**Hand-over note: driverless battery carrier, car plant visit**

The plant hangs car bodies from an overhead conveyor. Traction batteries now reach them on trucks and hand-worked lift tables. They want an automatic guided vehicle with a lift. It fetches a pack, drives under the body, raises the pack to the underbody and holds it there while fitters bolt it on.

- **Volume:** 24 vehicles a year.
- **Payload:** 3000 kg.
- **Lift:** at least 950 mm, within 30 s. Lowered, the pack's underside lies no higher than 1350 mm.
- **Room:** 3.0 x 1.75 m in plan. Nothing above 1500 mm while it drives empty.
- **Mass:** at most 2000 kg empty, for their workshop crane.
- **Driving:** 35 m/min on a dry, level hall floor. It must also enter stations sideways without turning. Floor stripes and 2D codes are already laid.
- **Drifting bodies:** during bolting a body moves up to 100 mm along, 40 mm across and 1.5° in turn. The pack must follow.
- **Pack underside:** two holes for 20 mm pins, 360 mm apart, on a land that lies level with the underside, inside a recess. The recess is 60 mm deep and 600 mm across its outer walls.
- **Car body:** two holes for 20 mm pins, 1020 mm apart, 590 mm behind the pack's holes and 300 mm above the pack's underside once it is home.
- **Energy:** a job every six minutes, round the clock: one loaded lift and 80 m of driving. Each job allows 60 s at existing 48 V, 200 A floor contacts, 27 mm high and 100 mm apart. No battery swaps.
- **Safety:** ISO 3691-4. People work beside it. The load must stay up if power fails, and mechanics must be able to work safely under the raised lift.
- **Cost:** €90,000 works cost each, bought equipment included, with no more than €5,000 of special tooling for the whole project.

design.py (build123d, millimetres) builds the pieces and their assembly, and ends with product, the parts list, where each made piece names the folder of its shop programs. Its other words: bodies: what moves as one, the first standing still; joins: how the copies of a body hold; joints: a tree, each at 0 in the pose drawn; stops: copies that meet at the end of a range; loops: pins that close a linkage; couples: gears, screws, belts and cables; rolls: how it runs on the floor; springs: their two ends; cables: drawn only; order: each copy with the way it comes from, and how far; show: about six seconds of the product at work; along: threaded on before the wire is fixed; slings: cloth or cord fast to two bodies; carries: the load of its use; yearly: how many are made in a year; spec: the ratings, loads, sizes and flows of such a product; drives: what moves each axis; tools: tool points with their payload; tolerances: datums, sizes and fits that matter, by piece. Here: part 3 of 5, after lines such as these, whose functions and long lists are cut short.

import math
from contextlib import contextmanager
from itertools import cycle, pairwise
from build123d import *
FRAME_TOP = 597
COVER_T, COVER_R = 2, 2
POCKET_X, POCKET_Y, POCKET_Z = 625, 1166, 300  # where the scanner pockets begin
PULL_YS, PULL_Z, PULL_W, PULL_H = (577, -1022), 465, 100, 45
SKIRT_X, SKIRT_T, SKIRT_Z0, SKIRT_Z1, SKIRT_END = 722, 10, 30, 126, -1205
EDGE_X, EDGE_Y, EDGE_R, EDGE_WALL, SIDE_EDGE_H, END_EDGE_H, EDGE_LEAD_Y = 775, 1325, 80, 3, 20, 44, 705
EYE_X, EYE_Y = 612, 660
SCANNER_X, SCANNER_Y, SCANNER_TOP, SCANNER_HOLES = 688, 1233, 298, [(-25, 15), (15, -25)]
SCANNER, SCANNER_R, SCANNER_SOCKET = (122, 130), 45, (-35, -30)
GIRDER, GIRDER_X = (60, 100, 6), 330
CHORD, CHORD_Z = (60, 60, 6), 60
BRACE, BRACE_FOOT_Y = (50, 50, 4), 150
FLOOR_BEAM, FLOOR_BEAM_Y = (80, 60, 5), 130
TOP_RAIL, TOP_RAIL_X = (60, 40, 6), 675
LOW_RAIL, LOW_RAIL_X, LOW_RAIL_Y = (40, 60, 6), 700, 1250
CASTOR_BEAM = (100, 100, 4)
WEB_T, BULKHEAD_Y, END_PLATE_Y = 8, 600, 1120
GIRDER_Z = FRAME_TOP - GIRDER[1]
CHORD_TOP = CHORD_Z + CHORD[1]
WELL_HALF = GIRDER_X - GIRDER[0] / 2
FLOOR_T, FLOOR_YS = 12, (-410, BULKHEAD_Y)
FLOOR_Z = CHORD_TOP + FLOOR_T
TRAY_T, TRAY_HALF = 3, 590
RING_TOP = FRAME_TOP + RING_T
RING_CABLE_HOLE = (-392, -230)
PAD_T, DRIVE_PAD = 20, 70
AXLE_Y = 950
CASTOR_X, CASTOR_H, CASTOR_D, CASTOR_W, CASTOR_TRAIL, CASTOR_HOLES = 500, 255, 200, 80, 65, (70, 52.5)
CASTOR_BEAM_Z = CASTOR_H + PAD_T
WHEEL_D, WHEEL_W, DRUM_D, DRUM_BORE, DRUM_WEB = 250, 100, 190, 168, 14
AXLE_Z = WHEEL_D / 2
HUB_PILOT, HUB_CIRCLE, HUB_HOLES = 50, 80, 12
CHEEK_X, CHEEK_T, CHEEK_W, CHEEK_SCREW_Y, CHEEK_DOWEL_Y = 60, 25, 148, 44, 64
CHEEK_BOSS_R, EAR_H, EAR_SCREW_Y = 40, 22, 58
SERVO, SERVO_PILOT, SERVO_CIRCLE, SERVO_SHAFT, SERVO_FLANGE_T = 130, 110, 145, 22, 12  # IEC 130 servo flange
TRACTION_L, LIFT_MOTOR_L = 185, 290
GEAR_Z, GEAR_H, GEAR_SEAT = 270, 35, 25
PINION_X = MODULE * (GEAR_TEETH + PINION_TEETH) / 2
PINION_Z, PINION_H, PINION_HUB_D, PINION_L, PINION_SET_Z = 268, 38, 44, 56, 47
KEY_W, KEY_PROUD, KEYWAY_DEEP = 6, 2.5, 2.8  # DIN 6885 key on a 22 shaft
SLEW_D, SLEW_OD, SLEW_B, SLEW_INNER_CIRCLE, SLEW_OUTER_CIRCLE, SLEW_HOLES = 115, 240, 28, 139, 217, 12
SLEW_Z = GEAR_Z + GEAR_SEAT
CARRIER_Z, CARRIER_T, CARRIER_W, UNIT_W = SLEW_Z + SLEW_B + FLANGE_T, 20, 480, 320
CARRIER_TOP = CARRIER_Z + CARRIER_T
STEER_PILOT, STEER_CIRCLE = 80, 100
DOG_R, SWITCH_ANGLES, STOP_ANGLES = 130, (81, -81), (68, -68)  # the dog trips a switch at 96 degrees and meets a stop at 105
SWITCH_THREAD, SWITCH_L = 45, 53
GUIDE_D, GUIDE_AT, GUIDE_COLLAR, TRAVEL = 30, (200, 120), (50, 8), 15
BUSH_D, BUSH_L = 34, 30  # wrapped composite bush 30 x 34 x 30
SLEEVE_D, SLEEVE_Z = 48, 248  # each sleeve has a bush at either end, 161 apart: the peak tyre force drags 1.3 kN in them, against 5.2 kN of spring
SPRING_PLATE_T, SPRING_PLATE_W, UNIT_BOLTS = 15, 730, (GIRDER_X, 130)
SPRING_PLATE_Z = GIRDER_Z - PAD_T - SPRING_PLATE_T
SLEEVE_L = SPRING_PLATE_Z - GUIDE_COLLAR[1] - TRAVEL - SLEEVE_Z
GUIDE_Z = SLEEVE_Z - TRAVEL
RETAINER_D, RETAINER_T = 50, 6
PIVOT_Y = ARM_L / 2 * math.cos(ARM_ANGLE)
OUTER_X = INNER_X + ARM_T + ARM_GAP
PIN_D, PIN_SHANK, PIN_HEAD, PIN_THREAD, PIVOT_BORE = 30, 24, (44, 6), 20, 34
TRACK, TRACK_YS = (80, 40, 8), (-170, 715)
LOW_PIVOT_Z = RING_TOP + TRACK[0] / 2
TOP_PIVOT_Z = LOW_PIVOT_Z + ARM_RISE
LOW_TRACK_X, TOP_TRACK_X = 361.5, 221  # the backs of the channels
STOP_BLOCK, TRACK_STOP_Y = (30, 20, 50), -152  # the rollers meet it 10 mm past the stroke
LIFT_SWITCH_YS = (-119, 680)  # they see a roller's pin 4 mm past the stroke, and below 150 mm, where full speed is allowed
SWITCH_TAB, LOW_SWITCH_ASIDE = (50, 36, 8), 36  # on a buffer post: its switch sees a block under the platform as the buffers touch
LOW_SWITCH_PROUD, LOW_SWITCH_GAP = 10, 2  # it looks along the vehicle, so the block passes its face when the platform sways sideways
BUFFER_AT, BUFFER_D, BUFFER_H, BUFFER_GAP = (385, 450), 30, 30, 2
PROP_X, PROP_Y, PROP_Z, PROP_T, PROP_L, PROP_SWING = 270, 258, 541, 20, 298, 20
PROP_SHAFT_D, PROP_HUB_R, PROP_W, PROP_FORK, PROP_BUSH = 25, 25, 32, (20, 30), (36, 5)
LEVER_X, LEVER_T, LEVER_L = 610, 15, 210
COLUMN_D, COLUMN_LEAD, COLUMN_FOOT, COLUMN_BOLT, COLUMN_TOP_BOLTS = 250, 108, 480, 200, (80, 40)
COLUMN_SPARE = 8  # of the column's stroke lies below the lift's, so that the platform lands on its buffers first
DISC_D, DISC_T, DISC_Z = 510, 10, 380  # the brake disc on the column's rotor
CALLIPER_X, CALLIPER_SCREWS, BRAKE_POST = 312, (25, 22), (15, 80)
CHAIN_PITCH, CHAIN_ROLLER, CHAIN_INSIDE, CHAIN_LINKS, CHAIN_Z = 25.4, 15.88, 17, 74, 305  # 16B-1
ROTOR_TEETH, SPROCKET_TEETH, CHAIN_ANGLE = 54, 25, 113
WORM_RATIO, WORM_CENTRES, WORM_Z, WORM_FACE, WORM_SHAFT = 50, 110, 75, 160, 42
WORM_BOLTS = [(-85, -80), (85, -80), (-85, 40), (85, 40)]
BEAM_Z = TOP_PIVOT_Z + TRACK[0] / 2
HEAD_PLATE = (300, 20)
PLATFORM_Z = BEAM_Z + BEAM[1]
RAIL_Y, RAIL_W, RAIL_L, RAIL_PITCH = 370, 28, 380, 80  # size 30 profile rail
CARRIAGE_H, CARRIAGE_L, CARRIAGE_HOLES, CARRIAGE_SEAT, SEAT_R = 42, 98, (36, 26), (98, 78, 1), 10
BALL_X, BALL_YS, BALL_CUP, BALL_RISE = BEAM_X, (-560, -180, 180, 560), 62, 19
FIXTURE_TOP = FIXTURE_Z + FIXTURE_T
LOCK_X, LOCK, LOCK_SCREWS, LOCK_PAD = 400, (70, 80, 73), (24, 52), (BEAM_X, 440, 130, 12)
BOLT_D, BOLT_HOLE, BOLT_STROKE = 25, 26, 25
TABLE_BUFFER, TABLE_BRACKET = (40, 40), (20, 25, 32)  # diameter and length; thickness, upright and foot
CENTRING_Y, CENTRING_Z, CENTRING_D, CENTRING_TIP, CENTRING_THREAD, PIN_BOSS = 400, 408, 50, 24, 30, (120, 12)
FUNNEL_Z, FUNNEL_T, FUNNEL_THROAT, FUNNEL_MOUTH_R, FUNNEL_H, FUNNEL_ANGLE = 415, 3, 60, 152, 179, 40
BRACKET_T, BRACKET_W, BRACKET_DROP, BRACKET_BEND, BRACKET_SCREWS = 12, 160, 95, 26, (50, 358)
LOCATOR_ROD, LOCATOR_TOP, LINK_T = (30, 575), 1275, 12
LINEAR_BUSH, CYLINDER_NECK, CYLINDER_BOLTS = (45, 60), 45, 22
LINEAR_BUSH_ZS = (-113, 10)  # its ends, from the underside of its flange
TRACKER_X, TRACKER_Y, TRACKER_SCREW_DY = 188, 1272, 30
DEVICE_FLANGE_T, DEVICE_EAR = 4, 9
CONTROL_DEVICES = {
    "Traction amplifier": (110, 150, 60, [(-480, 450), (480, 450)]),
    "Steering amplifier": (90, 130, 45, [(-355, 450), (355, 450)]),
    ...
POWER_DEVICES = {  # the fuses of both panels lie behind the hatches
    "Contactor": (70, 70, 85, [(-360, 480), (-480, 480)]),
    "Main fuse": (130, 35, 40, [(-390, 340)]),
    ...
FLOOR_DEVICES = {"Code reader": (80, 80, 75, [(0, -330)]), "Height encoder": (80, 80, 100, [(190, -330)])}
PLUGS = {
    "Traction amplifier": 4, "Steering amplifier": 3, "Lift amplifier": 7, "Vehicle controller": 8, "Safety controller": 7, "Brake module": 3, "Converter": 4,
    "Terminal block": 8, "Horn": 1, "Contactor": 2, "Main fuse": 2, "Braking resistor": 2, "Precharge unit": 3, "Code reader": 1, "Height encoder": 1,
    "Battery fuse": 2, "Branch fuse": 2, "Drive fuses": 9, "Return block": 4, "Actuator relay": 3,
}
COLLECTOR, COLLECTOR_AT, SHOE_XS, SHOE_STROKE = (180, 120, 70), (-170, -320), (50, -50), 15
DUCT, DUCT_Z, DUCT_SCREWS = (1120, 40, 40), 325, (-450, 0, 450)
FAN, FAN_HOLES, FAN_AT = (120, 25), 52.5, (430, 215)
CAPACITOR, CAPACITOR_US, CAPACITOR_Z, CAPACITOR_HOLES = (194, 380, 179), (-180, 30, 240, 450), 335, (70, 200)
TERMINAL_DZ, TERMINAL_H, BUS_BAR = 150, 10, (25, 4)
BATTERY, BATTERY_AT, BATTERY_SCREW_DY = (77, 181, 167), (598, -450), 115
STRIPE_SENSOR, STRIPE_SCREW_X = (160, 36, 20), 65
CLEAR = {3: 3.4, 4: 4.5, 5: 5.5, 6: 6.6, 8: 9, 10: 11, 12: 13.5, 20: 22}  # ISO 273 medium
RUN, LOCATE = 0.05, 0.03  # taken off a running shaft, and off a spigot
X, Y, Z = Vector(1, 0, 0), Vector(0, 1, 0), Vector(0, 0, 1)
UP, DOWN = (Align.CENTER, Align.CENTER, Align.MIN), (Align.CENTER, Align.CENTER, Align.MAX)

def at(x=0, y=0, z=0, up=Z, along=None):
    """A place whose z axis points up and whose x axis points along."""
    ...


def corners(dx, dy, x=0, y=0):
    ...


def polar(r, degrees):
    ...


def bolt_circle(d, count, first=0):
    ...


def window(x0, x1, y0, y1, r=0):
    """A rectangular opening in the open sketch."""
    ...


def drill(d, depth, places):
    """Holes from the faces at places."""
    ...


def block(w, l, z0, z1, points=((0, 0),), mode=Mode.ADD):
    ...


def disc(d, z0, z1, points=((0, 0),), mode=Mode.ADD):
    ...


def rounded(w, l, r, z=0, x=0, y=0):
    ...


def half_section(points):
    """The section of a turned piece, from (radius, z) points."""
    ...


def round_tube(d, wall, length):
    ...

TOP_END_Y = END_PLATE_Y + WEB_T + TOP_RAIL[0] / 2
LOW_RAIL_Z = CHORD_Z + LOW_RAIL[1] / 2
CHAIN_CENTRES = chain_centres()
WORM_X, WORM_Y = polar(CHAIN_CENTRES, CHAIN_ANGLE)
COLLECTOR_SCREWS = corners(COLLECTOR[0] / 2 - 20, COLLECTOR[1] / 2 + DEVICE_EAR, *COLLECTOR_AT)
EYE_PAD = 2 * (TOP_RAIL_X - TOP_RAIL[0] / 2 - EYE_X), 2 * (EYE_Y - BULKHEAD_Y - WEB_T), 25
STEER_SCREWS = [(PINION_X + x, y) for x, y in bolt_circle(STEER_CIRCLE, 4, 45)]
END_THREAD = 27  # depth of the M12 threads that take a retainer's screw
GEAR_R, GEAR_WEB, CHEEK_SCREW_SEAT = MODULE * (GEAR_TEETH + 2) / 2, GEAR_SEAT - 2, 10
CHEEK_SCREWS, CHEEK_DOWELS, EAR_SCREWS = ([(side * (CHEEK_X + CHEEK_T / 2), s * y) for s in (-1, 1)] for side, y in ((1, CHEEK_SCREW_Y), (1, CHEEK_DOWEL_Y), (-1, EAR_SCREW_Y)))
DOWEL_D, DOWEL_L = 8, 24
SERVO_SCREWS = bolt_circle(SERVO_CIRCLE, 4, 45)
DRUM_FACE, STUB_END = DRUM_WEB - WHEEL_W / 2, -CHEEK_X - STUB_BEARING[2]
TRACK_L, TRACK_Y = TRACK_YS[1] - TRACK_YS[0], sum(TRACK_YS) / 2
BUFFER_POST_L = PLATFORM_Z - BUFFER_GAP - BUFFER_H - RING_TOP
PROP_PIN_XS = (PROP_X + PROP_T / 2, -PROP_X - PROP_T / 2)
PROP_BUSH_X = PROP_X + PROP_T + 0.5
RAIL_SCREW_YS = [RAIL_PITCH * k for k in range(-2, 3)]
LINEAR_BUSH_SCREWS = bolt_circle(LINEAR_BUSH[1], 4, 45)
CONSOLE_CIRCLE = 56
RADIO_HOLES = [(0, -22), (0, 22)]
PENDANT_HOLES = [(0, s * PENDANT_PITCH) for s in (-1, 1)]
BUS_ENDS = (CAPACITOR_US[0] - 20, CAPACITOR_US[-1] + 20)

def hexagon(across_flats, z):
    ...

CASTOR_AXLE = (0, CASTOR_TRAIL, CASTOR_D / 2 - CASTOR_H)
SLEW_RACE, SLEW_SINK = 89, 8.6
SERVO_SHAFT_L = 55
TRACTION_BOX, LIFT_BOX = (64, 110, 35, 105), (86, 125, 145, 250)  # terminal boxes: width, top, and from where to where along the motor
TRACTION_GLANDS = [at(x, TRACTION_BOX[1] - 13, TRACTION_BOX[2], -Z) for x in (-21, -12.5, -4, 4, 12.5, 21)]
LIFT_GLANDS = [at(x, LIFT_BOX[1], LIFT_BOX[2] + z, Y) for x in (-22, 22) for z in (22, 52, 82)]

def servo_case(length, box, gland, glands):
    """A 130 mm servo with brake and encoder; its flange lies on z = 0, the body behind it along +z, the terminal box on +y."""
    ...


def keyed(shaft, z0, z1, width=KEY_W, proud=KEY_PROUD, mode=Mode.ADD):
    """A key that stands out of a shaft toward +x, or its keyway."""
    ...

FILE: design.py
def servo_rotor(length):
    with BuildPart() as rotor:
        disc(SERVO_SHAFT - 0.02, -SERVO_SHAFT_L, length - 20.2)
        disc(60, 20.2, length - 80.2)
        keyed(SERVO_SHAFT, 3 - SERVO_SHAFT_L, -15, KEY_W - 0.02)
    return rotor.part


def make_traction_motor():
    return servo_case(TRACTION_L, TRACTION_BOX, 7.5, TRACTION_GLANDS)


def make_traction_rotor():
    return servo_rotor(TRACTION_L)


def make_lift_motor():
    return servo_case(LIFT_MOTOR_L, LIFT_BOX, 20, LIFT_GLANDS)


def make_lift_rotor():
    return servo_rotor(LIFT_MOTOR_L)


def input_hub(face):
    """The keyed bore of a gearbox's input, for a servo whose flange lies at z = face."""
    disc(SERVO_SHAFT, face - SERVO_SHAFT_L - 1, face, mode=Mode.SUBTRACT)
    keyed(SERVO_SHAFT, face - SERVO_SHAFT_L - 1, face, proud=KEYWAY_DEEP, mode=Mode.SUBTRACT)


def make_hub_gearbox():
    with BuildPart() as housing:
        revolve(half_section([(55.2, -24), (80, -24), (80, CHEEK_X), ((SERVO_PILOT - LOCATE) / 2, CHEEK_X), ((SERVO_PILOT - LOCATE) / 2, CHEEK_X + 8),
                              (20.2, CHEEK_X + 8), (20.2, 25), (62.2, 25), (62.2, -10), (55.2, -10)]), Axis.Z)
        drill(8, 18, [at(x, y, CHEEK_X) for x, y in SERVO_SCREWS])
    return housing.part


def make_hub_output():
    with BuildPart() as carrier:
        revolve(half_section([(0, DRUM_FACE - 4), ((HUB_PILOT - LOCATE) / 2, DRUM_FACE - 4), ((HUB_PILOT - LOCATE) / 2, DRUM_FACE), (55, DRUM_FACE), (55, -9.8),
                              (62, -9.8), (62, 24.8), (10.5, 24.8), (10.5, 10), (14, 10), (14, -10), (0, -10)]), Axis.Z)
        drill(8, 18, [at(x, y, DRUM_FACE) for x, y in bolt_circle(HUB_CIRCLE, HUB_HOLES)])
    return carrier.part


def make_hub_sun():
    with BuildPart() as sun:
        disc(27.6, -9.8, 9.8)
        disc(20, 9.8, 25.2)
        disc(40, 25.2, CHEEK_X + 12)
        input_hub(CHEEK_X + CHEEK_T)
    return sun.part


STEER_FLANGE_T, STEER_MOTOR_H = 12, 205


def make_steering_motor():
    with BuildPart() as case:
        extrude(rounded(90, 90, 8), amount=STEER_FLANGE_T)
        disc(STEER_PILOT - LOCATE, -4, 0)
        disc(80, STEER_FLANGE_T, 100)
        extrude(rounded(60, 60, 8, 100), amount=STEER_MOTOR_H - 100)
        block(16, 30, 160, 190, [(-36, 0)])  # plugs
        disc(SERVO_SHAFT + 0.2, -4, 20, mode=Mode.SUBTRACT)
        disc(60.4, 20, 60, mode=Mode.SUBTRACT)
        drill(CLEAR[6], STEER_FLANGE_T, bolt_circle(STEER_CIRCLE, 4, 45))
    return case.part


def make_steering_output():
    end = PINION_Z + 4 - CARRIER_TOP
    with BuildPart() as shaft:
        disc(SERVO_SHAFT - 0.02, end, 20.2)
        disc(60, 20.2, 59.8)
        keyed(SERVO_SHAFT, end + 3, end + 51, KEY_W - 0.02)
    return shaft.part


def make_limit_switch():
    """M12 x 1 inductive switch; its face lies at z = 0."""
    with BuildPart() as switch:
        disc(12, 0, SWITCH_THREAD)
        disc(9, SWITCH_THREAD, SWITCH_L)
    return switch.part


def make_switch_nut():
    with BuildPart() as nut:
        extrude(hexagon(17, 0), amount=4)
        Hole(12 / 2)
    return nut.part


def chain_pins():
    """Where the chain's pins lie, with the rotor at the origin and the motor's sprocket on +x."""
    r1, r2 = (CHAIN_PITCH / 2 / math.sin(math.pi / n) for n in (ROTOR_TEETH, SPROCKET_TEETH))
    a = math.asin((r1 - r2) / CHAIN_CENTRES)
    lean, run, wrap = math.degrees(a), CHAIN_CENTRES * math.cos(a) / CHAIN_PITCH, SPROCKET_TEETH * (0.5 - a / math.pi)
    far, pins = Vector(CHAIN_CENTRES, 0), []
    for k in range(CHAIN_LINKS):
        if k < run:
            pins.append(Vector(polar(r1, 90 - lean)) + Vector(polar(k * CHAIN_PITCH, -lean)))
        elif k < run + wrap:
            pins.append(far + Vector(polar(r2, 90 - lean - (k - run) * 360 / SPROCKET_TEETH)))
        elif k < 2 * run + wrap:
            pins.append(far + Vector(polar(r2, lean - 90)) - Vector(polar((k - run - wrap) * CHAIN_PITCH, lean)))
        else:
            pins.append(Vector(polar(r1, lean - 90 - (k - 2 * run - wrap) * 360 / ROTOR_TEETH)))
    return pins


def sprocket_outline(teeth, seat):
    """Teeth for the 16B chain, with a roller's seat in the direction of seat."""
    r = CHAIN_PITCH / 2 / math.sin(math.pi / teeth)
    with BuildSketch() as outline:
        Circle(r + 6)
        with PolarLocations(r, teeth, math.degrees(math.atan2(seat.Y, seat.X))):
            Circle(CHAIN_ROLLER / 2 + 0.15, mode=Mode.SUBTRACT)
            Polygon((-3.6, -7.2), (9, -13.2), (9, 13.2), (-3.6, 7.2), align=None, mode=Mode.SUBTRACT)
    return outline.sketch


def make_chain():
    """Its rollers, and its links drawn as two closed side plates."""
    pins = chain_pins()
    outward = [(after - before).normalized().cross(-Z) for before, after in zip(pins[-1:] + pins, pins[1:] + pins[:1])]
    with BuildPart() as chain:
        with BuildSketch(Plane.XY.offset(CHAIN_INSIDE / 2), Plane.XY.offset(-CHAIN_INSIDE / 2 - 7)):
            Polygon(*[p + n * 10 for p, n in zip(pins, outward)][::-1], align=None)
            Polygon(*[p - n * 10 for p, n in zip(pins, outward)][::-1], align=None, mode=Mode.SUBTRACT)
        extrude(amount=7)
        with Locations(*pins):
            Cylinder(CHAIN_ROLLER / 2, CHAIN_INSIDE)
    return chain.part


TOOTH_W, SPROCKET_HUB, WORM_KEY = 16.2, 40, (12, 3)
SPROCKET_SEAT = chain_pins()[CHAIN_LINKS // 4 + 1] - Vector(CHAIN_CENTRES, 0)


def make_drive_sprocket():
    with BuildPart() as sprocket:
        extrude(sprocket_outline(SPROCKET_TEETH, SPROCKET_SEAT), amount=TOOTH_W / 2, both=True)
        disc(90, 0, SPROCKET_HUB)
        Hole(WORM_SHAFT / 2)
        keyed(WORM_SHAFT, -TOOTH_W, SPROCKET_HUB, WORM_KEY[0], WORM_KEY[1] + 0.3, Mode.SUBTRACT)
    return sprocket.part


WORM_INPUT = at(WORM_FACE, WORM_CENTRES, WORM_Z, X)
WORM_SHAFT_TOP = CHAIN_Z + SPROCKET_HUB - 1 - FLOOR_Z


def make_worm_housing():
    with BuildPart() as housing:
        extrude(rounded(230, 285, 30, y=22.5), amount=2 * WORM_Z)
        with Locations(WORM_INPUT):
            Box(SERVO, SERVO, 16, align=DOWN)
            Cylinder(50, 50, align=DOWN)
            Hole(SERVO_PILOT / 2, 6)
            Hole(20.2, 30)
        with Locations(WORM_INPUT * at(z=-30)):
            Cylinder(24.2, 220, align=DOWN, mode=Mode.SUBTRACT)
        drill(8, 16, [WORM_INPUT * at(x, y) for x, y in SERVO_SCREWS])
        disc(171, WORM_Z - 20, WORM_Z + 20, mode=Mode.SUBTRACT)
        disc(55.4, 25, 2 * WORM_Z, mode=Mode.SUBTRACT)
        drill(12, 24, WORM_BOLTS)
    return housing.part


def make_worm_wheel():
    shoulder = CHAIN_Z - TOOTH_W / 2 - FLOOR_Z
    with BuildPart() as wheel:
        disc(55, 25.2, shoulder)
        disc(170, WORM_Z - 19.8, WORM_Z + 19.8)
        disc(WORM_SHAFT - 0.02, shoulder, WORM_SHAFT_TOP)
        keyed(WORM_SHAFT, shoulder + 2, WORM_SHAFT_TOP - 2, WORM_KEY[0] - 0.02, WORM_KEY[1])
        drill(12, END_THREAD, [at(z=WORM_SHAFT_TOP)])
    return wheel.part


def make_worm():
    with BuildPart() as worm:
        disc(48, -249.8, -30.2)
        disc(40, -30.2, -10)
        input_hub(0)
    return worm.part


COLUMN_FOOT_T, COLUMN_BASE_H, COLUMN_FLOOR, ROTOR_TOP = 20, 148, 28, 570 - FLOOR_Z
COLUMN_BEARING = (300, 360)
COLUMN_TOP = BEAM_Z - HEAD_PLATE[1] - FLOOR_Z


def make_column_base():
    """The foot, with the store of the flat band."""
    with BuildPart() as base:
        extrude(rounded(COLUMN_FOOT, COLUMN_FOOT, 30), amount=COLUMN_FOOT_T)
        disc(400, COLUMN_FOOT_T, COLUMN_BASE_H)
        disc(330, COLUMN_FLOOR, COLUMN_BASE_H, mode=Mode.SUBTRACT)
        disc(COLUMN_BEARING[1], COLUMN_BASE_H - 28, COLUMN_BASE_H, mode=Mode.SUBTRACT)
        drill(CLEAR[12], COLUMN_FOOT_T, corners(COLUMN_BOLT, COLUMN_BOLT))
    return base.part


def make_column_bearing():
    """The ball ring on which the rotor turns."""
    with BuildPart() as ring:
        disc(COLUMN_BEARING[1], COLUMN_BASE_H - 28, COLUMN_BASE_H + 2)
        Hole(COLUMN_BEARING[0] / 2)
    return ring.part

def make_column_rotor():
    """The rotor, with its sprocket, its brake disc and the magazine of the upright band."""
    r, seat, z = COLUMN_D / 2 + 0.2, COLUMN_BEARING[0] / 2 - 0.1, COLUMN_BASE_H + 2.1
    with BuildPart() as rotor:
        extrude(sprocket_outline(ROTOR_TEETH, chain_pins()[-1]).moved(Pos(0, 0, CHAIN_Z - FLOOR_Z)), amount=TOOTH_W / 2, both=True)
        revolve(half_section([(0, z - 30), (seat, z - 30), (seat, z), (190, z), (190, 290), (220, 290), (220, ROTOR_TOP), (0, ROTOR_TOP)]), Axis.Z)
        disc(DISC_D, DISC_Z - DISC_T / 2 - FLOOR_Z, DISC_Z + DISC_T / 2 - FLOOR_Z)
        disc(2 * r, 0, ROTOR_TOP, mode=Mode.SUBTRACT)
        disc(428, 300, ROTOR_TOP - 6, mode=Mode.SUBTRACT)
    return rotor.part


def band_length(k, below_head=COLUMN_SPARE):
    """The wound band, which pays out of the magazine turn by turn, is drawn as three nested lengths"""
    d = COLUMN_D - 4.4 * k
    with BuildPart() as band:
        disc(d, COLUMN_FLOOR + COLUMN_SPARE, COLUMN_TOP - 20 - below_head)
        Hole(d / 2 - 2)
    return band.part


def make_column_lower_band():
    return band_length(0)


def make_column_middle_band():
    return band_length(1)


def make_column_head():
    with BuildPart() as head:
        add(band_length(2, below_head=0))
        disc(COLUMN_D + 10, COLUMN_TOP - 20, COLUMN_TOP)
        drill(12, 20, [at(x, y, COLUMN_TOP) for x, y in corners(*COLUMN_TOP_BOLTS)])
    return head.part


CALLIPER_HOLES = [at(0, y, z, X) for y, z in corners(*CALLIPER_SCREWS)]


def make_lift_calliper():
    """Springs close its jaws on the disc, which lies at z = 0, and the magnet above them opens them; its back lies on x = 0."""
    deep = CALLIPER_X - DISC_D / 2 + 35
    with BuildPart() as calliper:
        extrude(rounded(deep, 120, 10, -35, -deep / 2), amount=70)
        extrude(rounded(deep - 8, 140, 25, 35, 4 - deep / 2), amount=72)
        block(80, 140, -DISC_T / 2 - 0.3, DISC_T / 2 + 0.3, [(-deep, 0)], Mode.SUBTRACT)
        drill(10, 20, CALLIPER_HOLES)
    return calliper.part


def make_guide_bush():
    with BuildPart() as bush:
        add(round_tube(BUSH_D, (BUSH_D - GUIDE_D) / 2, BUSH_L))
        chamfer(bush.edges().filter_by(GeomType.CIRCLE), 0.4)
    return bush.part


def make_pivot_bush():
    with BuildPart() as bush:
        revolve(half_section([(PIN_D / 2, -24), (PIVOT_BORE / 2 - 0.4, -24), (PIVOT_BORE / 2, -23), (PIVOT_BORE / 2, 0), (21, 0), (21, 2), (PIN_D / 2, 2)]), Axis.Z)
    return bush.part


def make_buffer():
    with BuildPart() as buffer:
        disc(BUFFER_D, 0, BUFFER_H)
        fillet(buffer.edges().group_by(Axis.Z)[-1], 4)
        disc(8, -20, 0)
    return buffer.part


def make_table_buffer():
    with BuildPart() as buffer:
        disc(TABLE_BUFFER[0], 0, TABLE_BUFFER[1])
        fillet(buffer.edges().group_by(Axis.Z)[-1], 6)
        disc(8, -20, 0)
    return buffer.part


LOCK_FLANGE_T, BOLT_COLLAR_Z = 10, 8 + BOLT_STROKE


def make_table_lock():
    """Its spring keeps the bolt in the fixture plate until the locators are in the car's body, and the solenoid draws it."""
    w, l, h = LOCK
    with BuildPart() as housing:
        extrude(rounded(w, 2 * LOCK_SCREWS[1] + 22, 8), amount=LOCK_FLANGE_T)
        extrude(rounded(w, l, 8), amount=h)
        disc(BOLT_D + 0.1, BOLT_COLLAR_Z, h, mode=Mode.SUBTRACT)
        disc(BOLT_D + 8, BOLT_COLLAR_Z - BOLT_STROKE, BOLT_COLLAR_Z + 6, mode=Mode.SUBTRACT)
        drill(CLEAR[8], LOCK_FLANGE_T, corners(*LOCK_SCREWS))
    return housing.part


def make_lock_bolt():
    with BuildPart() as bolt:
        disc(BOLT_D, BOLT_COLLAR_Z, LOCK[2] + BOLT_STROKE)
        chamfer(bolt.edges().group_by(Axis.Z)[-1], 3)
        disc(BOLT_D + 7, BOLT_COLLAR_Z, BOLT_COLLAR_Z + 6)
    return bolt.part


RAIL_H, RAIL_SINK = 26, 12


def rail_section(play):
    w = RAIL_W / 2 + play
    side = [(w, -play), (w, 11.7), (10.25 + play, 15), (10.25 + play, 17.7), (w, 20.8), (w, RAIL_H + play)]
    with BuildSketch(Plane.XZ) as section:
        Polygon(*side, *[(-x, z) for x, z in side[::-1]], align=None)
    return section.sketch


def make_profile_rail():
    with BuildPart() as rail:
        extrude(rail_section(0), amount=RAIL_L / 2, both=True)
        with Locations(*[(0, y, RAIL_H) for y in RAIL_SCREW_YS]):
            CounterBoreHole(CLEAR[8] / 2, 7, RAIL_SINK)
    return rail.part


def make_carriage():
    with BuildPart() as carriage:
        block(58, CARRIAGE_L, 6, CARRIAGE_H - 2)
        block(90, 70, CARRIAGE_H - 16, CARRIAGE_H)
        extrude(rail_section(0.15), amount=CARRIAGE_L, both=True, mode=Mode.SUBTRACT)
        drill(10, 16, [at(x, y, CARRIAGE_H) for x, y in corners(*CARRIAGE_HOLES)])
    return carriage.part


BALL_D = 45


def make_ball_unit():
    with BuildPart() as cup:
        revolve(half_section([(0, -34.5), (BALL_CUP / 2 - 5, -34.5), (BALL_CUP / 2, -29.5), (BALL_CUP / 2, 0), (37.5, 0), (37.5, 2.8), (23, 3.7), (0, 3.7)]), Axis.Z)
        with Locations((0, 0, BALL_RISE - BALL_D / 2)):
            Sphere(BALL_D / 2 + 0.1, mode=Mode.SUBTRACT)
    return cup.part


def make_transfer_ball():
    with BuildPart() as ball:
        with Locations((0, 0, BALL_RISE - BALL_D / 2)):
            Sphere(BALL_D / 2, rotation=(90, 0, 0))
    return ball.part


def make_linear_bush():
    """A composite liner at either end takes the moment of the raised rod"""
    low, high = LINEAR_BUSH_ZS
    with BuildPart() as bush:
        disc(LINEAR_BUSH[0] - LOCATE, low, 0)
        disc(74, 0, high)
        Hole((LOCATOR_ROD[0] + RUN) / 2)
        disc(BUSH_D, low + BUSH_L, high - BUSH_L, mode=Mode.SUBTRACT)
        drill(CLEAR[6], high, LINEAR_BUSH_SCREWS)
    return bush.part


CYLINDER_ROD_TOP = LOCATOR_TOP - FIXTURE_TOP


def make_locator_cylinder():
    """Its motor hangs under the outrigger, which lies on z = 0."""
    with BuildPart() as case:
        extrude(rounded(58, 58, 6), amount=-130)
        disc(50, -270, -130)
        disc(CYLINDER_NECK, 0, CYLINDER_ROD_TOP - 25)
        disc(30.2, -40, CYLINDER_ROD_TOP, mode=Mode.SUBTRACT)
        drill(5, 14, corners(CYLINDER_BOLTS, CYLINDER_BOLTS))
    return case.part


def make_cylinder_rod():
    with BuildPart() as rod:
        disc(30, -40, CYLINDER_ROD_TOP)
        drill(12, 22, [at(z=CYLINDER_ROD_TOP)])
    return rod.part


# ---------------------------------------------------------------- bought: electrics


DEVICES = CONTROL_DEVICES | POWER_DEVICES | FLOOR_DEVICES
PLUG_H = 10


def plug_points(name):
    w, h, _, _ = DEVICES[name]
    return [((k + 0.5) * w / PLUGS[name] - w / 2, 12 - h / 2) for k in range(PLUGS[name])]


def device(name, fins=0, lens=0):
    """A housing with an ear at top and bottom, with cooling fins on its front and plugs along its lower edge."""
    w, h, deep, _ = DEVICES[name]
    with BuildPart() as housing:
        extrude(rounded(min(w, 60), h + 4 * DEVICE_EAR, 4), amount=DEVICE_FLANGE_T)
        extrude(rounded(w, h, 4), amount=deep)
        if fins:
            block(w / fins / 2, 0.6 * h, deep - 14, deep, [((k + 0.5) * w / fins - w / 2, 0.2 * h) for k in range(fins)], Mode.SUBTRACT)
        block(min(w / PLUGS[name] - 4, 40), 16, deep, deep + PLUG_H, plug_points(name))
        if lens:
            disc(lens, 0, 6, mode=Mode.SUBTRACT)
        drill(CLEAR[5], DEVICE_FLANGE_T, [(0, s * (h / 2 + DEVICE_EAR)) for s in (-1, 1)])
    return housing.part


def make_traction_amplifier():
    return device("Traction amplifier", fins=7)


def make_steering_amplifier():
    return device("Steering amplifier", fins=6)


def make_lift_amplifier():
    return device("Lift amplifier", fins=9)


def make_vehicle_controller():
    return device("Vehicle controller")


def make_safety_controller():
    return device("Safety controller")


def make_brake_module():
    return device("Brake module")


def make_actuator_relay():
    return device("Actuator relay")


def make_drive_fuses():
    return device("Drive fuses")


def make_return_block():
    return device("Return block")


def make_converter():
    return device("Converter", fins=12)


def make_terminal_block():
    return device("Terminal block")


def make_horn():
    return device("Horn")


def make_contactor():
    return device("Contactor")


def make_main_fuse():
    return device("Main fuse")


def make_branch_fuse():
    return device("Branch fuse")


def make_battery_fuse():
    return device("Battery fuse")


def make_braking_resistor():
    return device("Braking resistor", fins=12)


def make_precharge_unit():
    return device("Precharge unit")


def make_code_reader():
    return device("Code reader", lens=40)


def make_height_encoder():
    return device("Height encoder")


def make_capacitor():
    w, h, deep = CAPACITOR
    with BuildPart() as module:
        extrude(rounded(w, 2 * CAPACITOR_HOLES[1] + 18, 8), amount=8)
        extrude(rounded(w, h, 12), amount=deep)
        block(w, 8, 20, deep - 20, [(0, v) for v in range(-150, 151, 60)], Mode.SUBTRACT)
        extrude(rounded(w - 12, h - 12, 12), amount=deep)
        disc(24, deep, deep + TERMINAL_H, [(0, s * TERMINAL_DZ) for s in (-1, 1)])
        drill(8, 16, [at(0, s * TERMINAL_DZ, deep + TERMINAL_H) for s in (-1, 1)])
        drill(CLEAR[6], 8, corners(*CAPACITOR_HOLES))
    return module.part


def make_bus_cover():
    """It snaps over a bar, which lies on z = 0, and over its screws and terminals; the cable leaves by its open end."""
    (first, last), (w, t) = BUS_ENDS, BUS_BAR
    edge = w / 2 + 0.1
    side = [(edge + 1.5, 15.5), (edge + 1.5, 1 - TERMINAL_H), (edge + 0.5, 1 - TERMINAL_H), (edge - 0.5, -1), (edge - 0.5, -0.05), (edge, -0.05), (edge, t + 0.05),
            (edge - 1.5, t + 0.05), (edge - 1.5, t + 1.5), (edge, t + 1.5), (edge, 14)]
    with BuildPart() as cover:
        with BuildSketch(Plane.YZ.offset(first - 20)):
            Polygon(*side, *[(-y, z) for y, z in side[::-1]], align=None)
        extrude(amount=last - first + 21, dir=X)
        block(1.5, 2 * edge + 3, 1 - TERMINAL_H, 15.5, [(last + 1.25, 0)])
    return cover.part


def make_battery():
    with BuildPart() as battery:
        Box(*BATTERY, align=UP)
        block(10, 12, BATTERY[2], BATTERY[2] + 10, [(-28, s * 70) for s in (-1, 1)])
    return battery.part


SHOE_STEM, SHOE_COLLAR_Z = (20, 60), 34


def make_collector():
    """It hangs from z = 0, with +z toward the floor. Springs within press each shoe on its 27 mm high floor contact with 100 N."""
    w, l, deep = COLLECTOR
    stems = [(x, 0) for x in SHOE_XS]
    with BuildPart() as collector:
        extrude(rounded(w, l + 4 * DEVICE_EAR, 6), amount=DEVICE_FLANGE_T)
        extrude(rounded(w, l, 6), amount=deep)
        block(SHOE_STEM[0] + 0.3, SHOE_STEM[1] + 0.3, SHOE_COLLAR_Z, deep, stems, Mode.SUBTRACT)
        block(SHOE_STEM[0] + 9, SHOE_STEM[1] + 9, SHOE_COLLAR_Z - SHOE_STROKE - 1, SHOE_COLLAR_Z + 6, stems, Mode.SUBTRACT)
        drill(CLEAR[5], DEVICE_FLANGE_T, corners(w / 2 - 20, l / 2 + DEVICE_EAR))
    return collector.part


def make_collector_shoe():
    back = COLLECTOR[2] + SHOE_STROKE
    with BuildPart() as shoe:
        block(40, COLLECTOR[1] - 10, back, back + 18)
        chamfer(shoe.edges().filter_by(Axis.X).group_by(Axis.Z)[-1], 30, 14, reference=shoe.faces().sort_by(Axis.Z)[-1])
        block(*SHOE_STEM, SHOE_COLLAR_Z, back)
        block(SHOE_STEM[0] + 8, SHOE_STEM[1] + 8, SHOE_COLLAR_Z, SHOE_COLLAR_Z + 6)
    return shoe.part


def make_duct():
    length, w, deep = DUCT
    with BuildPart() as duct:
        block(length, w, 0, deep)
        block(length, w - 4, DEVICE_FLANGE_T, deep, mode=Mode.SUBTRACT)
        block(16, w, 12, deep, [(u, 0) for u in range(-520, 521, 40)], Mode.SUBTRACT)
        drill(CLEAR[5], DEVICE_FLANGE_T, [(u, 0) for u in DUCT_SCREWS])
    return duct.part


def make_fan_frame():
    with BuildPart() as frame:
        extrude(rounded(FAN[0], FAN[0], 6), amount=FAN[1])
        Hole(FAN[0] / 2 - 2)
        block(FAN[0] - 2, 5, 0, 3)
        block(5, FAN[0] - 2, 0, 3)
        disc(42, 0, 3)
        drill(4.3, FAN[1], corners(FAN_HOLES, FAN_HOLES))
    return frame.part


def make_fan_rotor():
    with BuildPart() as rotor:
        disc(42, 3.2, FAN[1] - 1)
        with Locations((0, 0, 14)), PolarLocations(37, 7):
            Box(36, 22, 1.5, rotation=(40, 0, 0))
    return rotor.part


def make_stripe_sensor():
    with BuildPart() as sensor:
        extrude(rounded(*STRIPE_SENSOR[:2], 4), amount=STRIPE_SENSOR[2])
        block(100, 12, STRIPE_SENSOR[2] - 2, STRIPE_SENSOR[2], mode=Mode.SUBTRACT)
        drill(CLEAR[5], STRIPE_SENSOR[2], [(s * STRIPE_SCREW_X, 0) for s in (-1, 1)])
    return sensor.part


# ---------------------------------------------------------------- bought: what shows outside

SCANNER_BODY_H, SCANNER_WINDOW_H = 118, 40
SCANNER_NOSE = Vector(SCANNER[0] / 2 - SCANNER_R, SCANNER[1] / 2 - SCANNER_R)
SCANNER_DISPLAY = at(*(SCANNER_NOSE + (X + Y).normalized() * SCANNER_R - Z * 76), (X + Y).normalized(), (Y - X).normalized())


def make_scanner():
    """It hangs upside down from z = 0. Its axis lies 13 outside the back of the covers' groove, so it sees along one side and one end, all 270 degrees."""
    with BuildPart() as body:
        with BuildSketch() as outline:
            Rectangle(*SCANNER)
            fillet(outline.vertices().sort_by(Axis((0, 0, 0), (1, 1, 0)))[-1], SCANNER_R)
        extrude(amount=-SCANNER_BODY_H)
        drill(16, 4, [SCANNER_SOCKET])
        drill(6, 12, SCANNER_HOLES)
        with Locations(SCANNER_DISPLAY):
            Box(36, 44, 14, mode=Mode.SUBTRACT)
    return body.part


def make_scanner_window():
    with BuildPart() as window_:
        with Locations(SCANNER_NOSE - Z * SCANNER_BODY_H):
            Cone(SCANNER_R - 8, SCANNER_R, SCANNER_WINDOW_H, align=DOWN)
    return window_.part


def make_scanner_display():
    with BuildPart() as display:
        block(35, 43, -7, -3)
        disc(18, -3, 0)
    return display.part


def stem():
    """The M22 x 1.5 stem by which a lamp or switch sits in its cover."""
    disc(22, -14, 0)
    disc(18, -30, -14)


def make_corner_lamp():
    with BuildPart() as bezel:
        revolve(half_section([(0, 0), (43, 0), (43, 10), (39, 16), (32, 16), (32, 8), (0, 8)]), Axis.Z)
        stem()
    return bezel.part


def make_corner_lens():
    with BuildPart() as lens:
        disc(63.8, 8, 22)
        fillet(lens.edges().group_by(Axis.Z)[-1], 10)
    return lens.part


SIGNAL_W, SIGNAL_L, SIGNAL_UP = 92, 150, 43


def make_signal_lamp():
    with BuildPart() as base:
        extrude(rounded(SIGNAL_W, SIGNAL_L, 36, y=SIGNAL_UP), amount=8)
        stem()
    return base.part


def make_signal_lens():
    with BuildPart() as lens:
        extrude(rounded(SIGNAL_W - 6, SIGNAL_L - 6, 33, 8, y=SIGNAL_UP), amount=26)
        fillet(lens.edges().group_by(Axis.Z)[-1], 18)
        block(SIGNAL_W, 3, 14, 40, [(0, SIGNAL_UP - 22)], Mode.SUBTRACT)  # between its two lenses
    return lens.part


def make_stop_button():
    with BuildPart() as body:
        disc(60, 0, 2)
        disc(30, 2, 12)
        disc(22, -14, 0)
    return body.part


def make_stop_head():
    with BuildPart() as head:
        disc(60, 20, 40)
        fillet(head.edges().group_by(Axis.Z)[-1], 12)
        disc(18, 12, 20)
    return head.part


def make_stop_contacts():
    with BuildPart() as contacts:
        block(38, 22, -47, -14)
    return contacts.part


def make_isolator():
    with BuildPart() as front:
        revolve(half_section([(0, -14), (11, -14), (11, 0), (38, 0), (38, 6), (35, 9), (28, 9), (28, 4), (0, 4)]), Axis.Z)
    return front.part


def make_isolator_knob():
    with BuildPart() as knob:
        disc(54, 4, 8)
        extrude(rounded(52, 12, 5, 8), amount=10)
    return knob.part


def make_isolator_contacts():
    with BuildPart() as contacts:
        block(68, 68, -62, -14)
        disc(10, -78, -62, [(s * 18, 0) for s in (-1, 1)])
    return contacts.part


def make_pull():
    """A snap-in flush handle."""
    w, h = PULL_W / 2, PULL_H / 2
    with BuildPart() as pull:
        extrude(rounded(PULL_W + 12, PULL_H + 10, 5), amount=2)
        block(PULL_W, PULL_H, -22, 0)
        with BuildSketch(Plane.YZ):
            Polygon((-h, -8), (h, -8), (h + 0.8, -COVER_T - 0.05), (-h - 0.8, -COVER_T - 0.05), align=None)
        extrude(amount=w / 3, both=True)
        block(PULL_W - 3, PULL_H - 3, -20.5, 2, mode=Mode.SUBTRACT)
    return pull.part


def make_end_edge():
    """A hollow rubber contact strip that hangs from z = 0 and turns both corners, up to the skirts."""
    deep = EDGE_Y - LOW_RAIL_Y - LOW_RAIL[0] / 2
    inset = lambda d, z: rounded(2 * (EDGE_X - d), 2 * (EDGE_Y - d), EDGE_R - d, z)
    with BuildPart() as edge:
        extrude(inset(0, 0), amount=-END_EDGE_H)
        fillet(edge.edges().filter_by(Plane.XY), 12)
        extrude(inset(deep, 0), amount=-END_EDGE_H, mode=Mode.SUBTRACT)
        extrude(inset(2 * EDGE_WALL, -2 * EDGE_WALL) - inset(deep - 2 * EDGE_WALL, -2 * EDGE_WALL), amount=4 * EDGE_WALL - END_EDGE_H, mode=Mode.SUBTRACT)
        for s, y in ((1, POCKET_Y + 2), (-1, 2 - SKIRT_END)):
            block(EDGE_X + 10, 3 * EDGE_Y, -END_EDGE_H, 0, [(s * (EDGE_X + 10) / 2, y - 1.5 * EDGE_Y)], Mode.SUBTRACT)
    return edge.part


def make_side_edge():
    """A hollow rubber contact strip, with its back on x = 0."""
    deep = EDGE_X - SKIRT_X - SKIRT_T
    with BuildPart() as edge:
        with BuildSketch(Plane.XZ) as section:
            Rectangle(deep, SIDE_EDGE_H, align=Align.MIN)
            fillet(section.vertices().group_by(Axis.X)[-1], 8)
            window(2 * EDGE_WALL, deep - EDGE_WALL, EDGE_WALL, SIDE_EDGE_H - EDGE_WALL, 4)
        extrude(amount=(POCKET_Y - SKIRT_END) / 2, both=True)
    return edge.part


def make_tracker():
    """Looks up at the reflector on the car's hanger."""
    with BuildPart() as housing:
        extrude(rounded(88, 105, 5), amount=148)
        extrude(rounded(80, 70, 5, 40, y=80), amount=92)
        disc(16, 0, 8, mode=Mode.SUBTRACT)
        disc(56, 144, 148, mode=Mode.SUBTRACT)
        with Locations(at(0, 115, 70, Y)):
            Cylinder(9, 16, align=UP)
        drill(6, 12, [(0, s * TRACKER_SCREW_DY) for s in (-1, 1)])
    return housing.part


def make_tracker_lens():
    with BuildPart() as lens:
        disc(55.8, 144, 147)
    return lens.part


CONSOLE = (140, 80, 240)


def make_console():
    """It stands out from z = 0, with its screen toward +y."""
    w, deep, length = CONSOLE
    with BuildPart() as housing:
        extrude(rounded(w, deep, 8), amount=length)
        block(110, 6, 20, length - 75, [(0, deep / 2)], Mode.SUBTRACT)
        drill(6, 12, bolt_circle(CONSOLE_CIRCLE, 2))
    return housing.part


def make_console_screen():
    with BuildPart() as screen:
        block(109, 3, 20.5, CONSOLE[2] - 75.5, [(0, CONSOLE[1] / 2 - 1.5)])
    return screen.part


def make_mushroom():
    """The stop button that console and pendant carry."""
    with BuildPart() as head:
        disc(40, 8, 22)
        fillet(head.edges().group_by(Axis.Z)[-1], 8)
        disc(24, 0, 8)
    return head.part


def make_radio():
    """It hangs on z = 0, with its aerial's square box along +y."""
    with BuildPart() as radio:
        extrude(rounded(84, 112, 6), amount=100)
        with Locations(at(0, 56, 62, Y)):
            Cylinder(20, 45, align=UP)
        with Locations(at(0, 101, 62, Y)):
            Box(64, 64, 88, align=UP)
        drill(6, 12, RADIO_HOLES)
    return radio.part


PENDANT = (76, 290, 66)


def make_pendant():
    with BuildPart() as box:
        extrude(rounded(*PENDANT[:2], 14), amount=PENDANT[2])
        fillet(box.edges().group_by(Axis.Z)[-1], 6)
        drill(6, 12, PENDANT_HOLES)
    return box.part


def make_pendant_key():
    with BuildPart() as key:
        disc(28, 0, 8)
        chamfer(key.edges().group_by(Axis.Z)[-1], 2)
    return key.part


# ---------------------------------------------------------------- the build sheet: where each copy lies, on what it rides, and how it goes in

PLACES, BODIES, JOINS, BENCHES = {}, {"frame": []}, [], [[]]
HERE, TURNED = Location(), Rot(0, 0, 180)
ENDS = {"rear": HERE, "front": TURNED}
SIDES = {"right": 1, "left": -1}


def twice(*places):
    """Places, and the same after half a turn of the vehicle."""
    return [turn * place for turn in (HERE, TURNED) for place in places]


def on(base, points, z=0, up=Z):
    return [base * at(x, y, z, up) for x, y in points]


def direction(place, way):
    return [round(c, 6) + 0.0 for c in (place * Pos(way)).position - place.position]


def book(name, places, body="frame"):
    """Enters copies of a piece, and gives their names."""
    first = len(PLACES.setdefault(name, []))
    PLACES[name] += places
    names = [f"{name}-{first + k + 1}" for k in range(len(places))]
    BODIES.setdefault(body, []).extend(names)
    return names


def fit(name, places, way=Z, travel=80, body="frame", then=()):
    """Puts copies in. Each would come out along way and then by the further moves, all given in its own axes."""
    names = book(name, places, body)
    paths = [[direction(place, move) for move in (way * travel, *then)] for place in places]
    for k, path in enumerate(paths):
        if path not in paths[:k]:
            route = {"path": path} if then else {"from": direction(places[k], way), "travel": travel}
            BENCHES[-1].append({"put": [n for n, other in zip(names, paths) if other == path], **route})
    return names


def fit_unit(place, parts, way=Z, travel=80, offsets={}):
    """Puts the parts of one bought unit in together; parts maps each to its body."""
    names = [book(name, [place * offsets.get(name, HERE)], body)[0] for name, body in parts.items()]
    BENCHES[-1].append({"put": names, "from": direction(place, way), "travel": travel})
    return names


def cap_screws(d, length, places, body="frame", then=()):
    """Grade 12.9; those without a lock nut are set with thread lock."""
    return fit(f"Cap screw M{d}x{length}", places, Z, length + 5, body, then)


def button_screws(d, length, places, body="frame"):
    return fit(f"Button screw M{d}x{length}", places, Z, length + 5, body)


def join(kind, names, others):
    """Joins each of names to the next of others, which repeat if they are fewer."""
    JOINS.extend([a, b, kind] for a, b in zip(names, cycle(others)))


def each(names, times):
    return [name for name in names for _ in range(times)]


@contextmanager
def bench(name, way=None, travel=None, path=None):
    """What is fitted within is built aside, and then goes in as one."""
    BENCHES.append([])
    yield
    steps = BENCHES.pop()
    BENCHES[-1] += [{"group": name, "steps": steps}, {"put": ["@" + name], **({"path": path} if path else {"from": list(way), "travel": travel})}]


LOW_SWITCH_Z = PLATFORM_Z - STOP_BLOCK[2] - BUFFER_GAP
SWITCH_TAB_Y = BUFFER_AT[1] - BUFFER_D / 2 - SWITCH_TAB[2]
SWITCH_TAB_AT = at(SWITCH_TAB[0] / 2 - BUFFER_AT[0], SWITCH_TAB_Y, LOW_SWITCH_Z, Y)
LOW_SWITCH = at(LOW_SWITCH_ASIDE - BUFFER_AT[0], SWITCH_TAB_Y - LOW_SWITCH_PROUD, LOW_SWITCH_Z, Y)
LIFT_SWITCHES = [  # the face of each, and how far behind it its nut lies
    *[(at(TRACK[2] - LOW_TRACK_X, y, LOW_PIVOT_Z, -X), TRACK[2]) for y in LIFT_SWITCH_YS], (LOW_SWITCH, LOW_SWITCH_PROUD + SWITCH_TAB[2]),
]


def weld_frame():
    chords = fit("Chord", twice(at(GIRDER_X, 0, CHORD_Z + CHORD[1] / 2)))
    beams = fit("Floor beam", [at(0, s * FLOOR_BEAM_Y, CHORD_Z + FLOOR_BEAM[1] / 2, along=Y) for s in (1, -1)])
    floor = fit("Floor plate", [at(z=CHORD_TOP)])
    rise = GIRDER_Z - CHORD_TOP
    braces = fit("Brace", twice(*[at(GIRDER_X) * turn * at(0, BRACE_FOOT_Y + rise / 2, CHORD_TOP + rise / 2) * Rot(45, 0, 0) for turn in (HERE, TURNED)]), (Y + Z).normalized(), 450)
    bulkheads = fit("Bulkhead", twice(at(0, BULKHEAD_Y + WEB_T, up=-Y)), -Z)
    girders = fit("Girder", twice(at(GIRDER_X, 0, GIRDER_Z + GIRDER[1] / 2)), Z, 150)
    top_sides = fit("Top side rail", twice(at(TOP_RAIL_X, 0, FRAME_TOP - TOP_RAIL[1] / 2)))
    low_sides = fit("Low side rail", twice(at(LOW_RAIL_X, 0, LOW_RAIL_Z)), X)
    trays = fit("Bay tray", twice(at(z=CHORD_Z - TRAY_T)), -Z)
    middle = (BULKHEAD_Y + WEB_T + END_PLATE_Y) / 2
    castor_beams = fit("Castor beam", twice(*[at(s * CASTOR_X, middle, CASTOR_BEAM_Z + CASTOR_BEAM[1] / 2) for s in (1, -1)]), Y, 700)
    end_plates = fit("End plate", twice(at(0, END_PLATE_Y + WEB_T, up=-Y)), -Z, 120)
    top_ends = fit("Top end rail", twice(at(0, TOP_END_Y, FRAME_TOP - TOP_RAIL[1] / 2, along=Y)))
    hangers = fit("Rail hanger", twice(*[at(s * GIRDER_X - WEB_T / 2, up=X) for s in (1, -1)]), X, 150)
    low_ends = fit("Low end rail", twice(at(0, LOW_RAIL_Y, LOW_RAIL_Z, along=Y)), -Z)
    brackets = fit("Scanner bracket", twice(at(z=SCANNER_TOP)), Y, 200)
    castor_pads = fit("Castor pad", twice(*[at(s * CASTOR_X, AXLE_Y, CASTOR_H) for s in (1, -1)]), -Z, 260)
    drive_pads = fit("Drive pad", twice(*[at(s * GIRDER_X, AXLE_Y + k * UNIT_BOLTS[1], GIRDER_Z - PAD_T) for s in (1, -1) for k in (1, -1)]), -Z, 480)
    brake_post = fit("Brake post", [at(CALLIPER_X + BRAKE_POST[0] / 2)], X, 500)
    prop_bushes = fit("Prop bush", [at(s * PROP_BUSH_X, PROP_Y, PROP_Z, X * s) for s in SIDES.values()], Z, 100)
    prop_rests = fit("Stop block", [at(s * (WELL_HALF - STOP_BLOCK[0] / 2), PROP_Y - 150, PROP_Z - (PROP_W + STOP_BLOCK[1]) / 2, Y) for s in SIDES.values()], -Y, 150)
    eye_pads = fit("Eye pad", twice(*[at(EYE_X, s * EYE_Y, FRAME_TOP - EYE_PAD[2]) for s in (1, -1)]))
    ring = fit("Lift ring", [at(z=FRAME_TOP)])
    lugs = fit("Pivot lug", [at(s * OUTER_X, -PIVOT_Y, LOW_PIVOT_Z, X * s, Y * s) for s in (1, -1)], Y)
    tracks = fit("Track", [at(LOW_TRACK_X, TRACK_Y, LOW_PIVOT_Z, along=-X)], Z, 100) + fit("Switch track", [at(-LOW_TRACK_X, TRACK_Y, LOW_PIVOT_Z)], Z, 100)
    stops = fit("Stop block", [at(s * (LOW_TRACK_X - TRACK[2] - STOP_BLOCK[0] / 2), TRACK_STOP_Y, LOW_PIVOT_Z - STOP_BLOCK[2] / 2) for s in (1, -1)], -Y)
    cleats = fit("Stop block", twice(*[at(BATTERY_AT[0] + s * (BATTERY[0] + STOP_BLOCK[0] + 0.4) / 2, BATTERY_AT[1], CHORD_Z) for s in (-1, 1)]), Z, 80, then=[X * 300])
    posts = fit("Buffer post", on(HERE, corners(*BUFFER_AT), RING_TOP), Z, 260)
    tab = fit("Switch tab", [SWITCH_TAB_AT], -Z)
    for names, others in [
        (beams, chords), (beams, chords[::-1]), (beams, floor), (floor, bulkheads), (braces, each(chords, 2)), (braces, each(girders, 2)),
        *[(rails, ends) for rails in (chords, girders, top_sides, low_sides) for ends in (bulkheads, bulkheads[::-1])],
        *[(rails, ends) for rails in (girders, top_sides) for ends in (end_plates, end_plates[::-1])],
        (trays, chords), (trays, low_sides), (castor_beams, each(bulkheads, 2)), (castor_beams, each(end_plates, 2)), (top_ends, end_plates),
        (hangers, each(end_plates, 2)), (hangers, each(low_ends, 2)), (brackets, end_plates), (castor_pads, castor_beams),
        (drive_pads, each(girders + girders[::-1], 2)), (eye_pads, each(top_sides, 2)), (eye_pads, bulkheads + bulkheads[::-1]),
        (girders + bulkheads + lugs + tracks + posts, ring), (stops, tracks), (cleats, each(trays, 2)),
        (brake_post, chords), (brake_post, girders), (prop_bushes + prop_rests, girders), (tab, posts[2:]),
    ]:
        join("weld", names, others)


def fit_wheel(end, axle):
    fork, wheel, rotor = (f"{end} {link}" for link in ("fork", "wheel", "rotor"))
    fit_unit(axle, {"Hub gearbox": fork, "Hub output": wheel, "Hub sun": rotor})
    with bench(f"{end} drum", direction(axle, -Z), 130):
        drum = fit("Wheel drum", [axle], body=wheel)
        join("press", drum, fit("Tyre", [axle], -Z, 140, wheel))
        join("press", fit_unit(axle * at(z=STUB_END), {"Stub outer ring": fork, "Stub inner ring": wheel}, -Z)[1:], drum)
    cap_screws(8, 30, on(axle, bolt_circle(HUB_CIRCLE, HUB_HOLES), -WHEEL_W / 2, -Z), wheel)
    cheek = fit("Motor cheek", [axle * at(z=CHEEK_X)], body=fork)
    face = CHEEK_X + CHEEK_T
    fit_unit(axle * at(z=face), {"Traction motor": fork, "Traction rotor": rotor})
    cap_screws(8, 50, on(axle, SERVO_SCREWS, face + SERVO_FLANGE_T), fork)
    return cheek

def fit_drive_unit(end, turn):
    base = turn * at(y=AXLE_Y)
    carrier, fork, pinion = (f"{end} {link}" for link in ("carrier", "fork", "pinion"))
    guides = corners(*GUIDE_AT)
    with bench(f"{end} drive unit", -Z, 620):
        cheek = fit_wheel(end, base * at(z=AXLE_Z, up=X))
        join("press", fit("Dowel", on(base, CHEEK_DOWELS, GEAR_Z - DOWEL_L / 2), body=fork), cheek)
        fit("Ring gear", [base * at(z=GEAR_Z)], body=fork)
        cap_screws(12, 30, on(base, CHEEK_SCREWS, GEAR_Z + CHEEK_SCREW_SEAT), fork)
        fit("Bearing cheek", [base * at(-CHEEK_X - CHEEK_T, 0, AXLE_Z, X)], -Z, 100, fork)
        cap_screws(12, 40, on(base, EAR_SCREWS, GEAR_Z - EAR_H, -Z), fork)
        fit_unit(base * at(z=SLEW_Z), {"Slew outer ring": fork, "Slew inner ring": carrier})
        cap_screws(8, 35, on(base, bolt_circle(SLEW_OUTER_CIRCLE, SLEW_HOLES), SLEW_Z + SLEW_B - SLEW_SINK), fork)
        fit("Steering dog", [base * at(-DOG_R, 0, GEAR_Z + GEAR_H)], body=fork)
        fit("Bearing flange", [base * at(z=SLEW_Z + SLEW_B)], body=carrier)
        with bench(carrier, Z, 120):
            plate = fit("Carrier plate", [base * at(z=CARRIER_Z)], body=carrier)
            sleeves = fit("Guide sleeve", on(base, guides, SLEEVE_Z), Z, 120, carrier)
            join("weld", sleeves, plate)
            for z, up in ((SLEEVE_Z + SLEEVE_L - BUSH_L - 1, Z), (SLEEVE_Z + BUSH_L + 1, -Z)):
                join("press", fit("Guide bush", on(base, guides, z, up), Z, 50, carrier), sleeves)
            fit_unit(base * at(PINION_X, 0, CARRIER_TOP), {"Steering motor": carrier, "Steering output": pinion}, Z, 100)
            cap_screws(6, 25, on(base, STEER_SCREWS, CARRIER_TOP + STEER_FLANGE_T), carrier)
            fit("Pinion", [base * at(PINION_X, 0, PINION_Z)], -Z, 80, pinion)
            fit("Set screw", [base * at(PINION_X + SERVO_SHAFT / 2 + KEY_PROUD + 8, 0, PINION_Z + PINION_SET_Z, X)], Z, 15, pinion)
            fit("Steering stop", on(base, [polar(DOG_R, a) for a in STOP_ANGLES], CARRIER_TOP), body=carrier)
            fit("Limit switch", on(base, [polar(DOG_R, a) for a in SWITCH_ANGLES], GEAR_Z + GEAR_H + 10), body=carrier)
            fit("Switch nut", on(base, [polar(DOG_R, a) for a in SWITCH_ANGLES], CARRIER_TOP), Z, 30, carrier)
        cap_screws(8, 45, on(base, bolt_circle(SLEW_INNER_CIRCLE, SLEW_HOLES), CARRIER_TOP), carrier)
        fit("Suspension spring", on(base, guides, CARRIER_TOP), Z, 220)
        fit("Guide shaft", on(base, guides, GUIDE_Z), Z, 340)
        fit("Retainer", on(base, guides, GUIDE_Z - RETAINER_T), -Z, 290)
        cap_screws(12, 30, on(base, guides, GUIDE_Z - RETAINER_T, -Z))
        fit("Spring plate", [base * at(z=SPRING_PLATE_Z)], Z, 120)
        fit("Retainer", on(base, guides, SPRING_PLATE_Z + SPRING_PLATE_T))
        cap_screws(12, 30, on(base, guides, SPRING_PLATE_Z + SPRING_PLATE_T + RETAINER_T))
    cap_screws(12, 30, on(base, corners(*UNIT_BOLTS), SPRING_PLATE_Z, -Z))


CASTORS = {f"{end} {side} castor": (s * CASTOR_X, e * AXLE_Y) for end, e in (("rear", 1), ("front", -1)) for side, s in SIDES.items()}


def fit_castors():
    for name, (x, y) in CASTORS.items():
        place = at(x, y, CASTOR_H)
        fit_unit(place, {"Castor plate": "frame", "Castor fork": name, "Castor wheel": name + " wheel"}, -Z, 270, {"Castor wheel": at(*CASTOR_AXLE, X)})
        cap_screws(12, 30, on(place, corners(*CASTOR_HOLES), -12, -Z))


CHAIN_TURN = Rot(0, 0, CHAIN_ANGLE)
WORM_AT = at(WORM_X, WORM_Y, FLOOR_Z)


def fit_lift_drive():
    floor = at(z=FLOOR_Z)
    parts = {"Column base": "frame", "Column bearing": "frame", "Column rotor": "column rotor", "Column lower band": "lower band", "Column middle band": "middle band",
             "Column head": "platform"}
    fit_unit(floor, parts, Z, 720, {"Column rotor": CHAIN_TURN})
    cap_screws(12, 35, on(floor, corners(COLUMN_BOLT, COLUMN_BOLT), COLUMN_FOOT_T))
    calliper = at(CALLIPER_X, 0, DISC_Z)
    fit("Lift calliper", [calliper], -Y, 130, then=[X * 600])
    cap_screws(10, 30, [calliper * hole * at(z=BRAKE_POST[0]) for hole in CALLIPER_HOLES])
    with bench("lift gearmotor", Z, 720):
        fit_unit(WORM_AT, {"Worm housing": "frame", "Worm wheel": "sprocket", "Worm": "lift rotor"}, offsets={"Worm wheel": CHAIN_TURN, "Worm": WORM_INPUT})
        fit_unit(WORM_AT * WORM_INPUT, {"Lift motor": "frame", "Lift rotor": "lift rotor"})
        cap_screws(8, 25, on(WORM_AT * WORM_INPUT, SERVO_SCREWS, SERVO_FLANGE_T))
        fit("Drive sprocket", [at(WORM_X, WORM_Y, CHAIN_Z) * CHAIN_TURN], body="sprocket")
        fit("Retainer", [at(WORM_X, WORM_Y, CHAIN_Z + SPROCKET_HUB)], body="sprocket")
        cap_screws(12, 30, [at(WORM_X, WORM_Y, CHAIN_Z + SPROCKET_HUB + RETAINER_T)], "sprocket")
    BENCHES[-1].append({"put": book("Chain", [at(z=CHAIN_Z) * CHAIN_TURN]), "in_place": "wound"})  # laid round both wheels and closed by its connecting link
    fit("Washer", on(WORM_AT, WORM_BOLTS, -FLOOR_T, -Z))
    cap_screws(12, 30, on(WORM_AT, WORM_BOLTS, -FLOOR_T - 2.5, -Z))
    fit_devices(floor, FLOOR_DEVICES, 720)
    collector = at(*COLLECTOR_AT, CHORD_TOP, -Z)
    shoes = [book("Collector shoe", [collector * at(x)], f"{side} collector shoe")[0] for side, x in zip(SIDES, SHOE_XS)]
    BENCHES[-1].append({"put": book("Collector", [collector]) + shoes, "from": [0, 0, -1], "travel": 130})
    cap_screws(5, 12, on(HERE, COLLECTOR_SCREWS, CHORD_TOP - DEVICE_FLANGE_T, -Z))
    for end, turn in ENDS.items():
        with bench(f"{end} funnel", Z, 500):
            bracket = fit("Funnel bracket", [turn * at(0, BULKHEAD_Y, FUNNEL_Z, along=-Y)])
            socket, funnel = (fit(name, [turn * at(0, CENTRING_Y, FUNNEL_Z)]) for name in ("Funnel socket", "Funnel"))
            join("weld", bracket + funnel, socket)
        cap_screws(10, 20, [turn * at(s * BRACKET_SCREWS[0], BULKHEAD_Y + WEB_T, BRACKET_SCREWS[1], Y) for s in (-1, 1)])
    fit("Limit switch", [face for face, _ in LIFT_SWITCHES])
    fit("Switch nut", [face * at(z=behind) for face, behind in LIFT_SWITCHES], Z, 50)
    fit("Ring grommet", [at(*RING_CABLE_HOLE, FRAME_TOP)])
    fit("Buffer", on(HERE, corners(*BUFFER_AT), RING_TOP + BUFFER_POST_L))


def fit_props():
    body = "service prop"
    for s, x in zip(SIDES.values(), PROP_PIN_XS):
        fit("Service prop", [at(x + PROP_T / 2, PROP_Y, PROP_Z, -X, -Y)], Z * s, 28, body, then=[Y * 300])
    shaft = fit("Prop shaft", [at(0, PROP_Y, PROP_Z, X)], -Z, 1100, body)
    join("press", fit("Cross pin", [at(x, PROP_Y, PROP_Z - PROP_HUB_R) for x in PROP_PIN_XS], body=body), shaft)
    return shaft


def fit_lever(shaft):
    fit("Prop lever", [at(-LEVER_X, PROP_Y, PROP_Z, -X, -Z)], Z, 17, "service prop", then=[X * 60, Z * 150])
    join("press", fit("Cross pin", [at(-LEVER_X - LEVER_T / 2, PROP_Y - PROP_HUB_R, PROP_Z, Y)], body="service prop"), shaft)


MID_PIVOT_Z = (LOW_PIVOT_Z + TOP_PIVOT_Z) / 2


def pivots(x, y, z, out=1):
    """The shoulders of a pair of pins, with their heads outward (1) or inward (-1)."""
    return [at(s * x, y, z, X * s * out) for s in SIDES.values()]
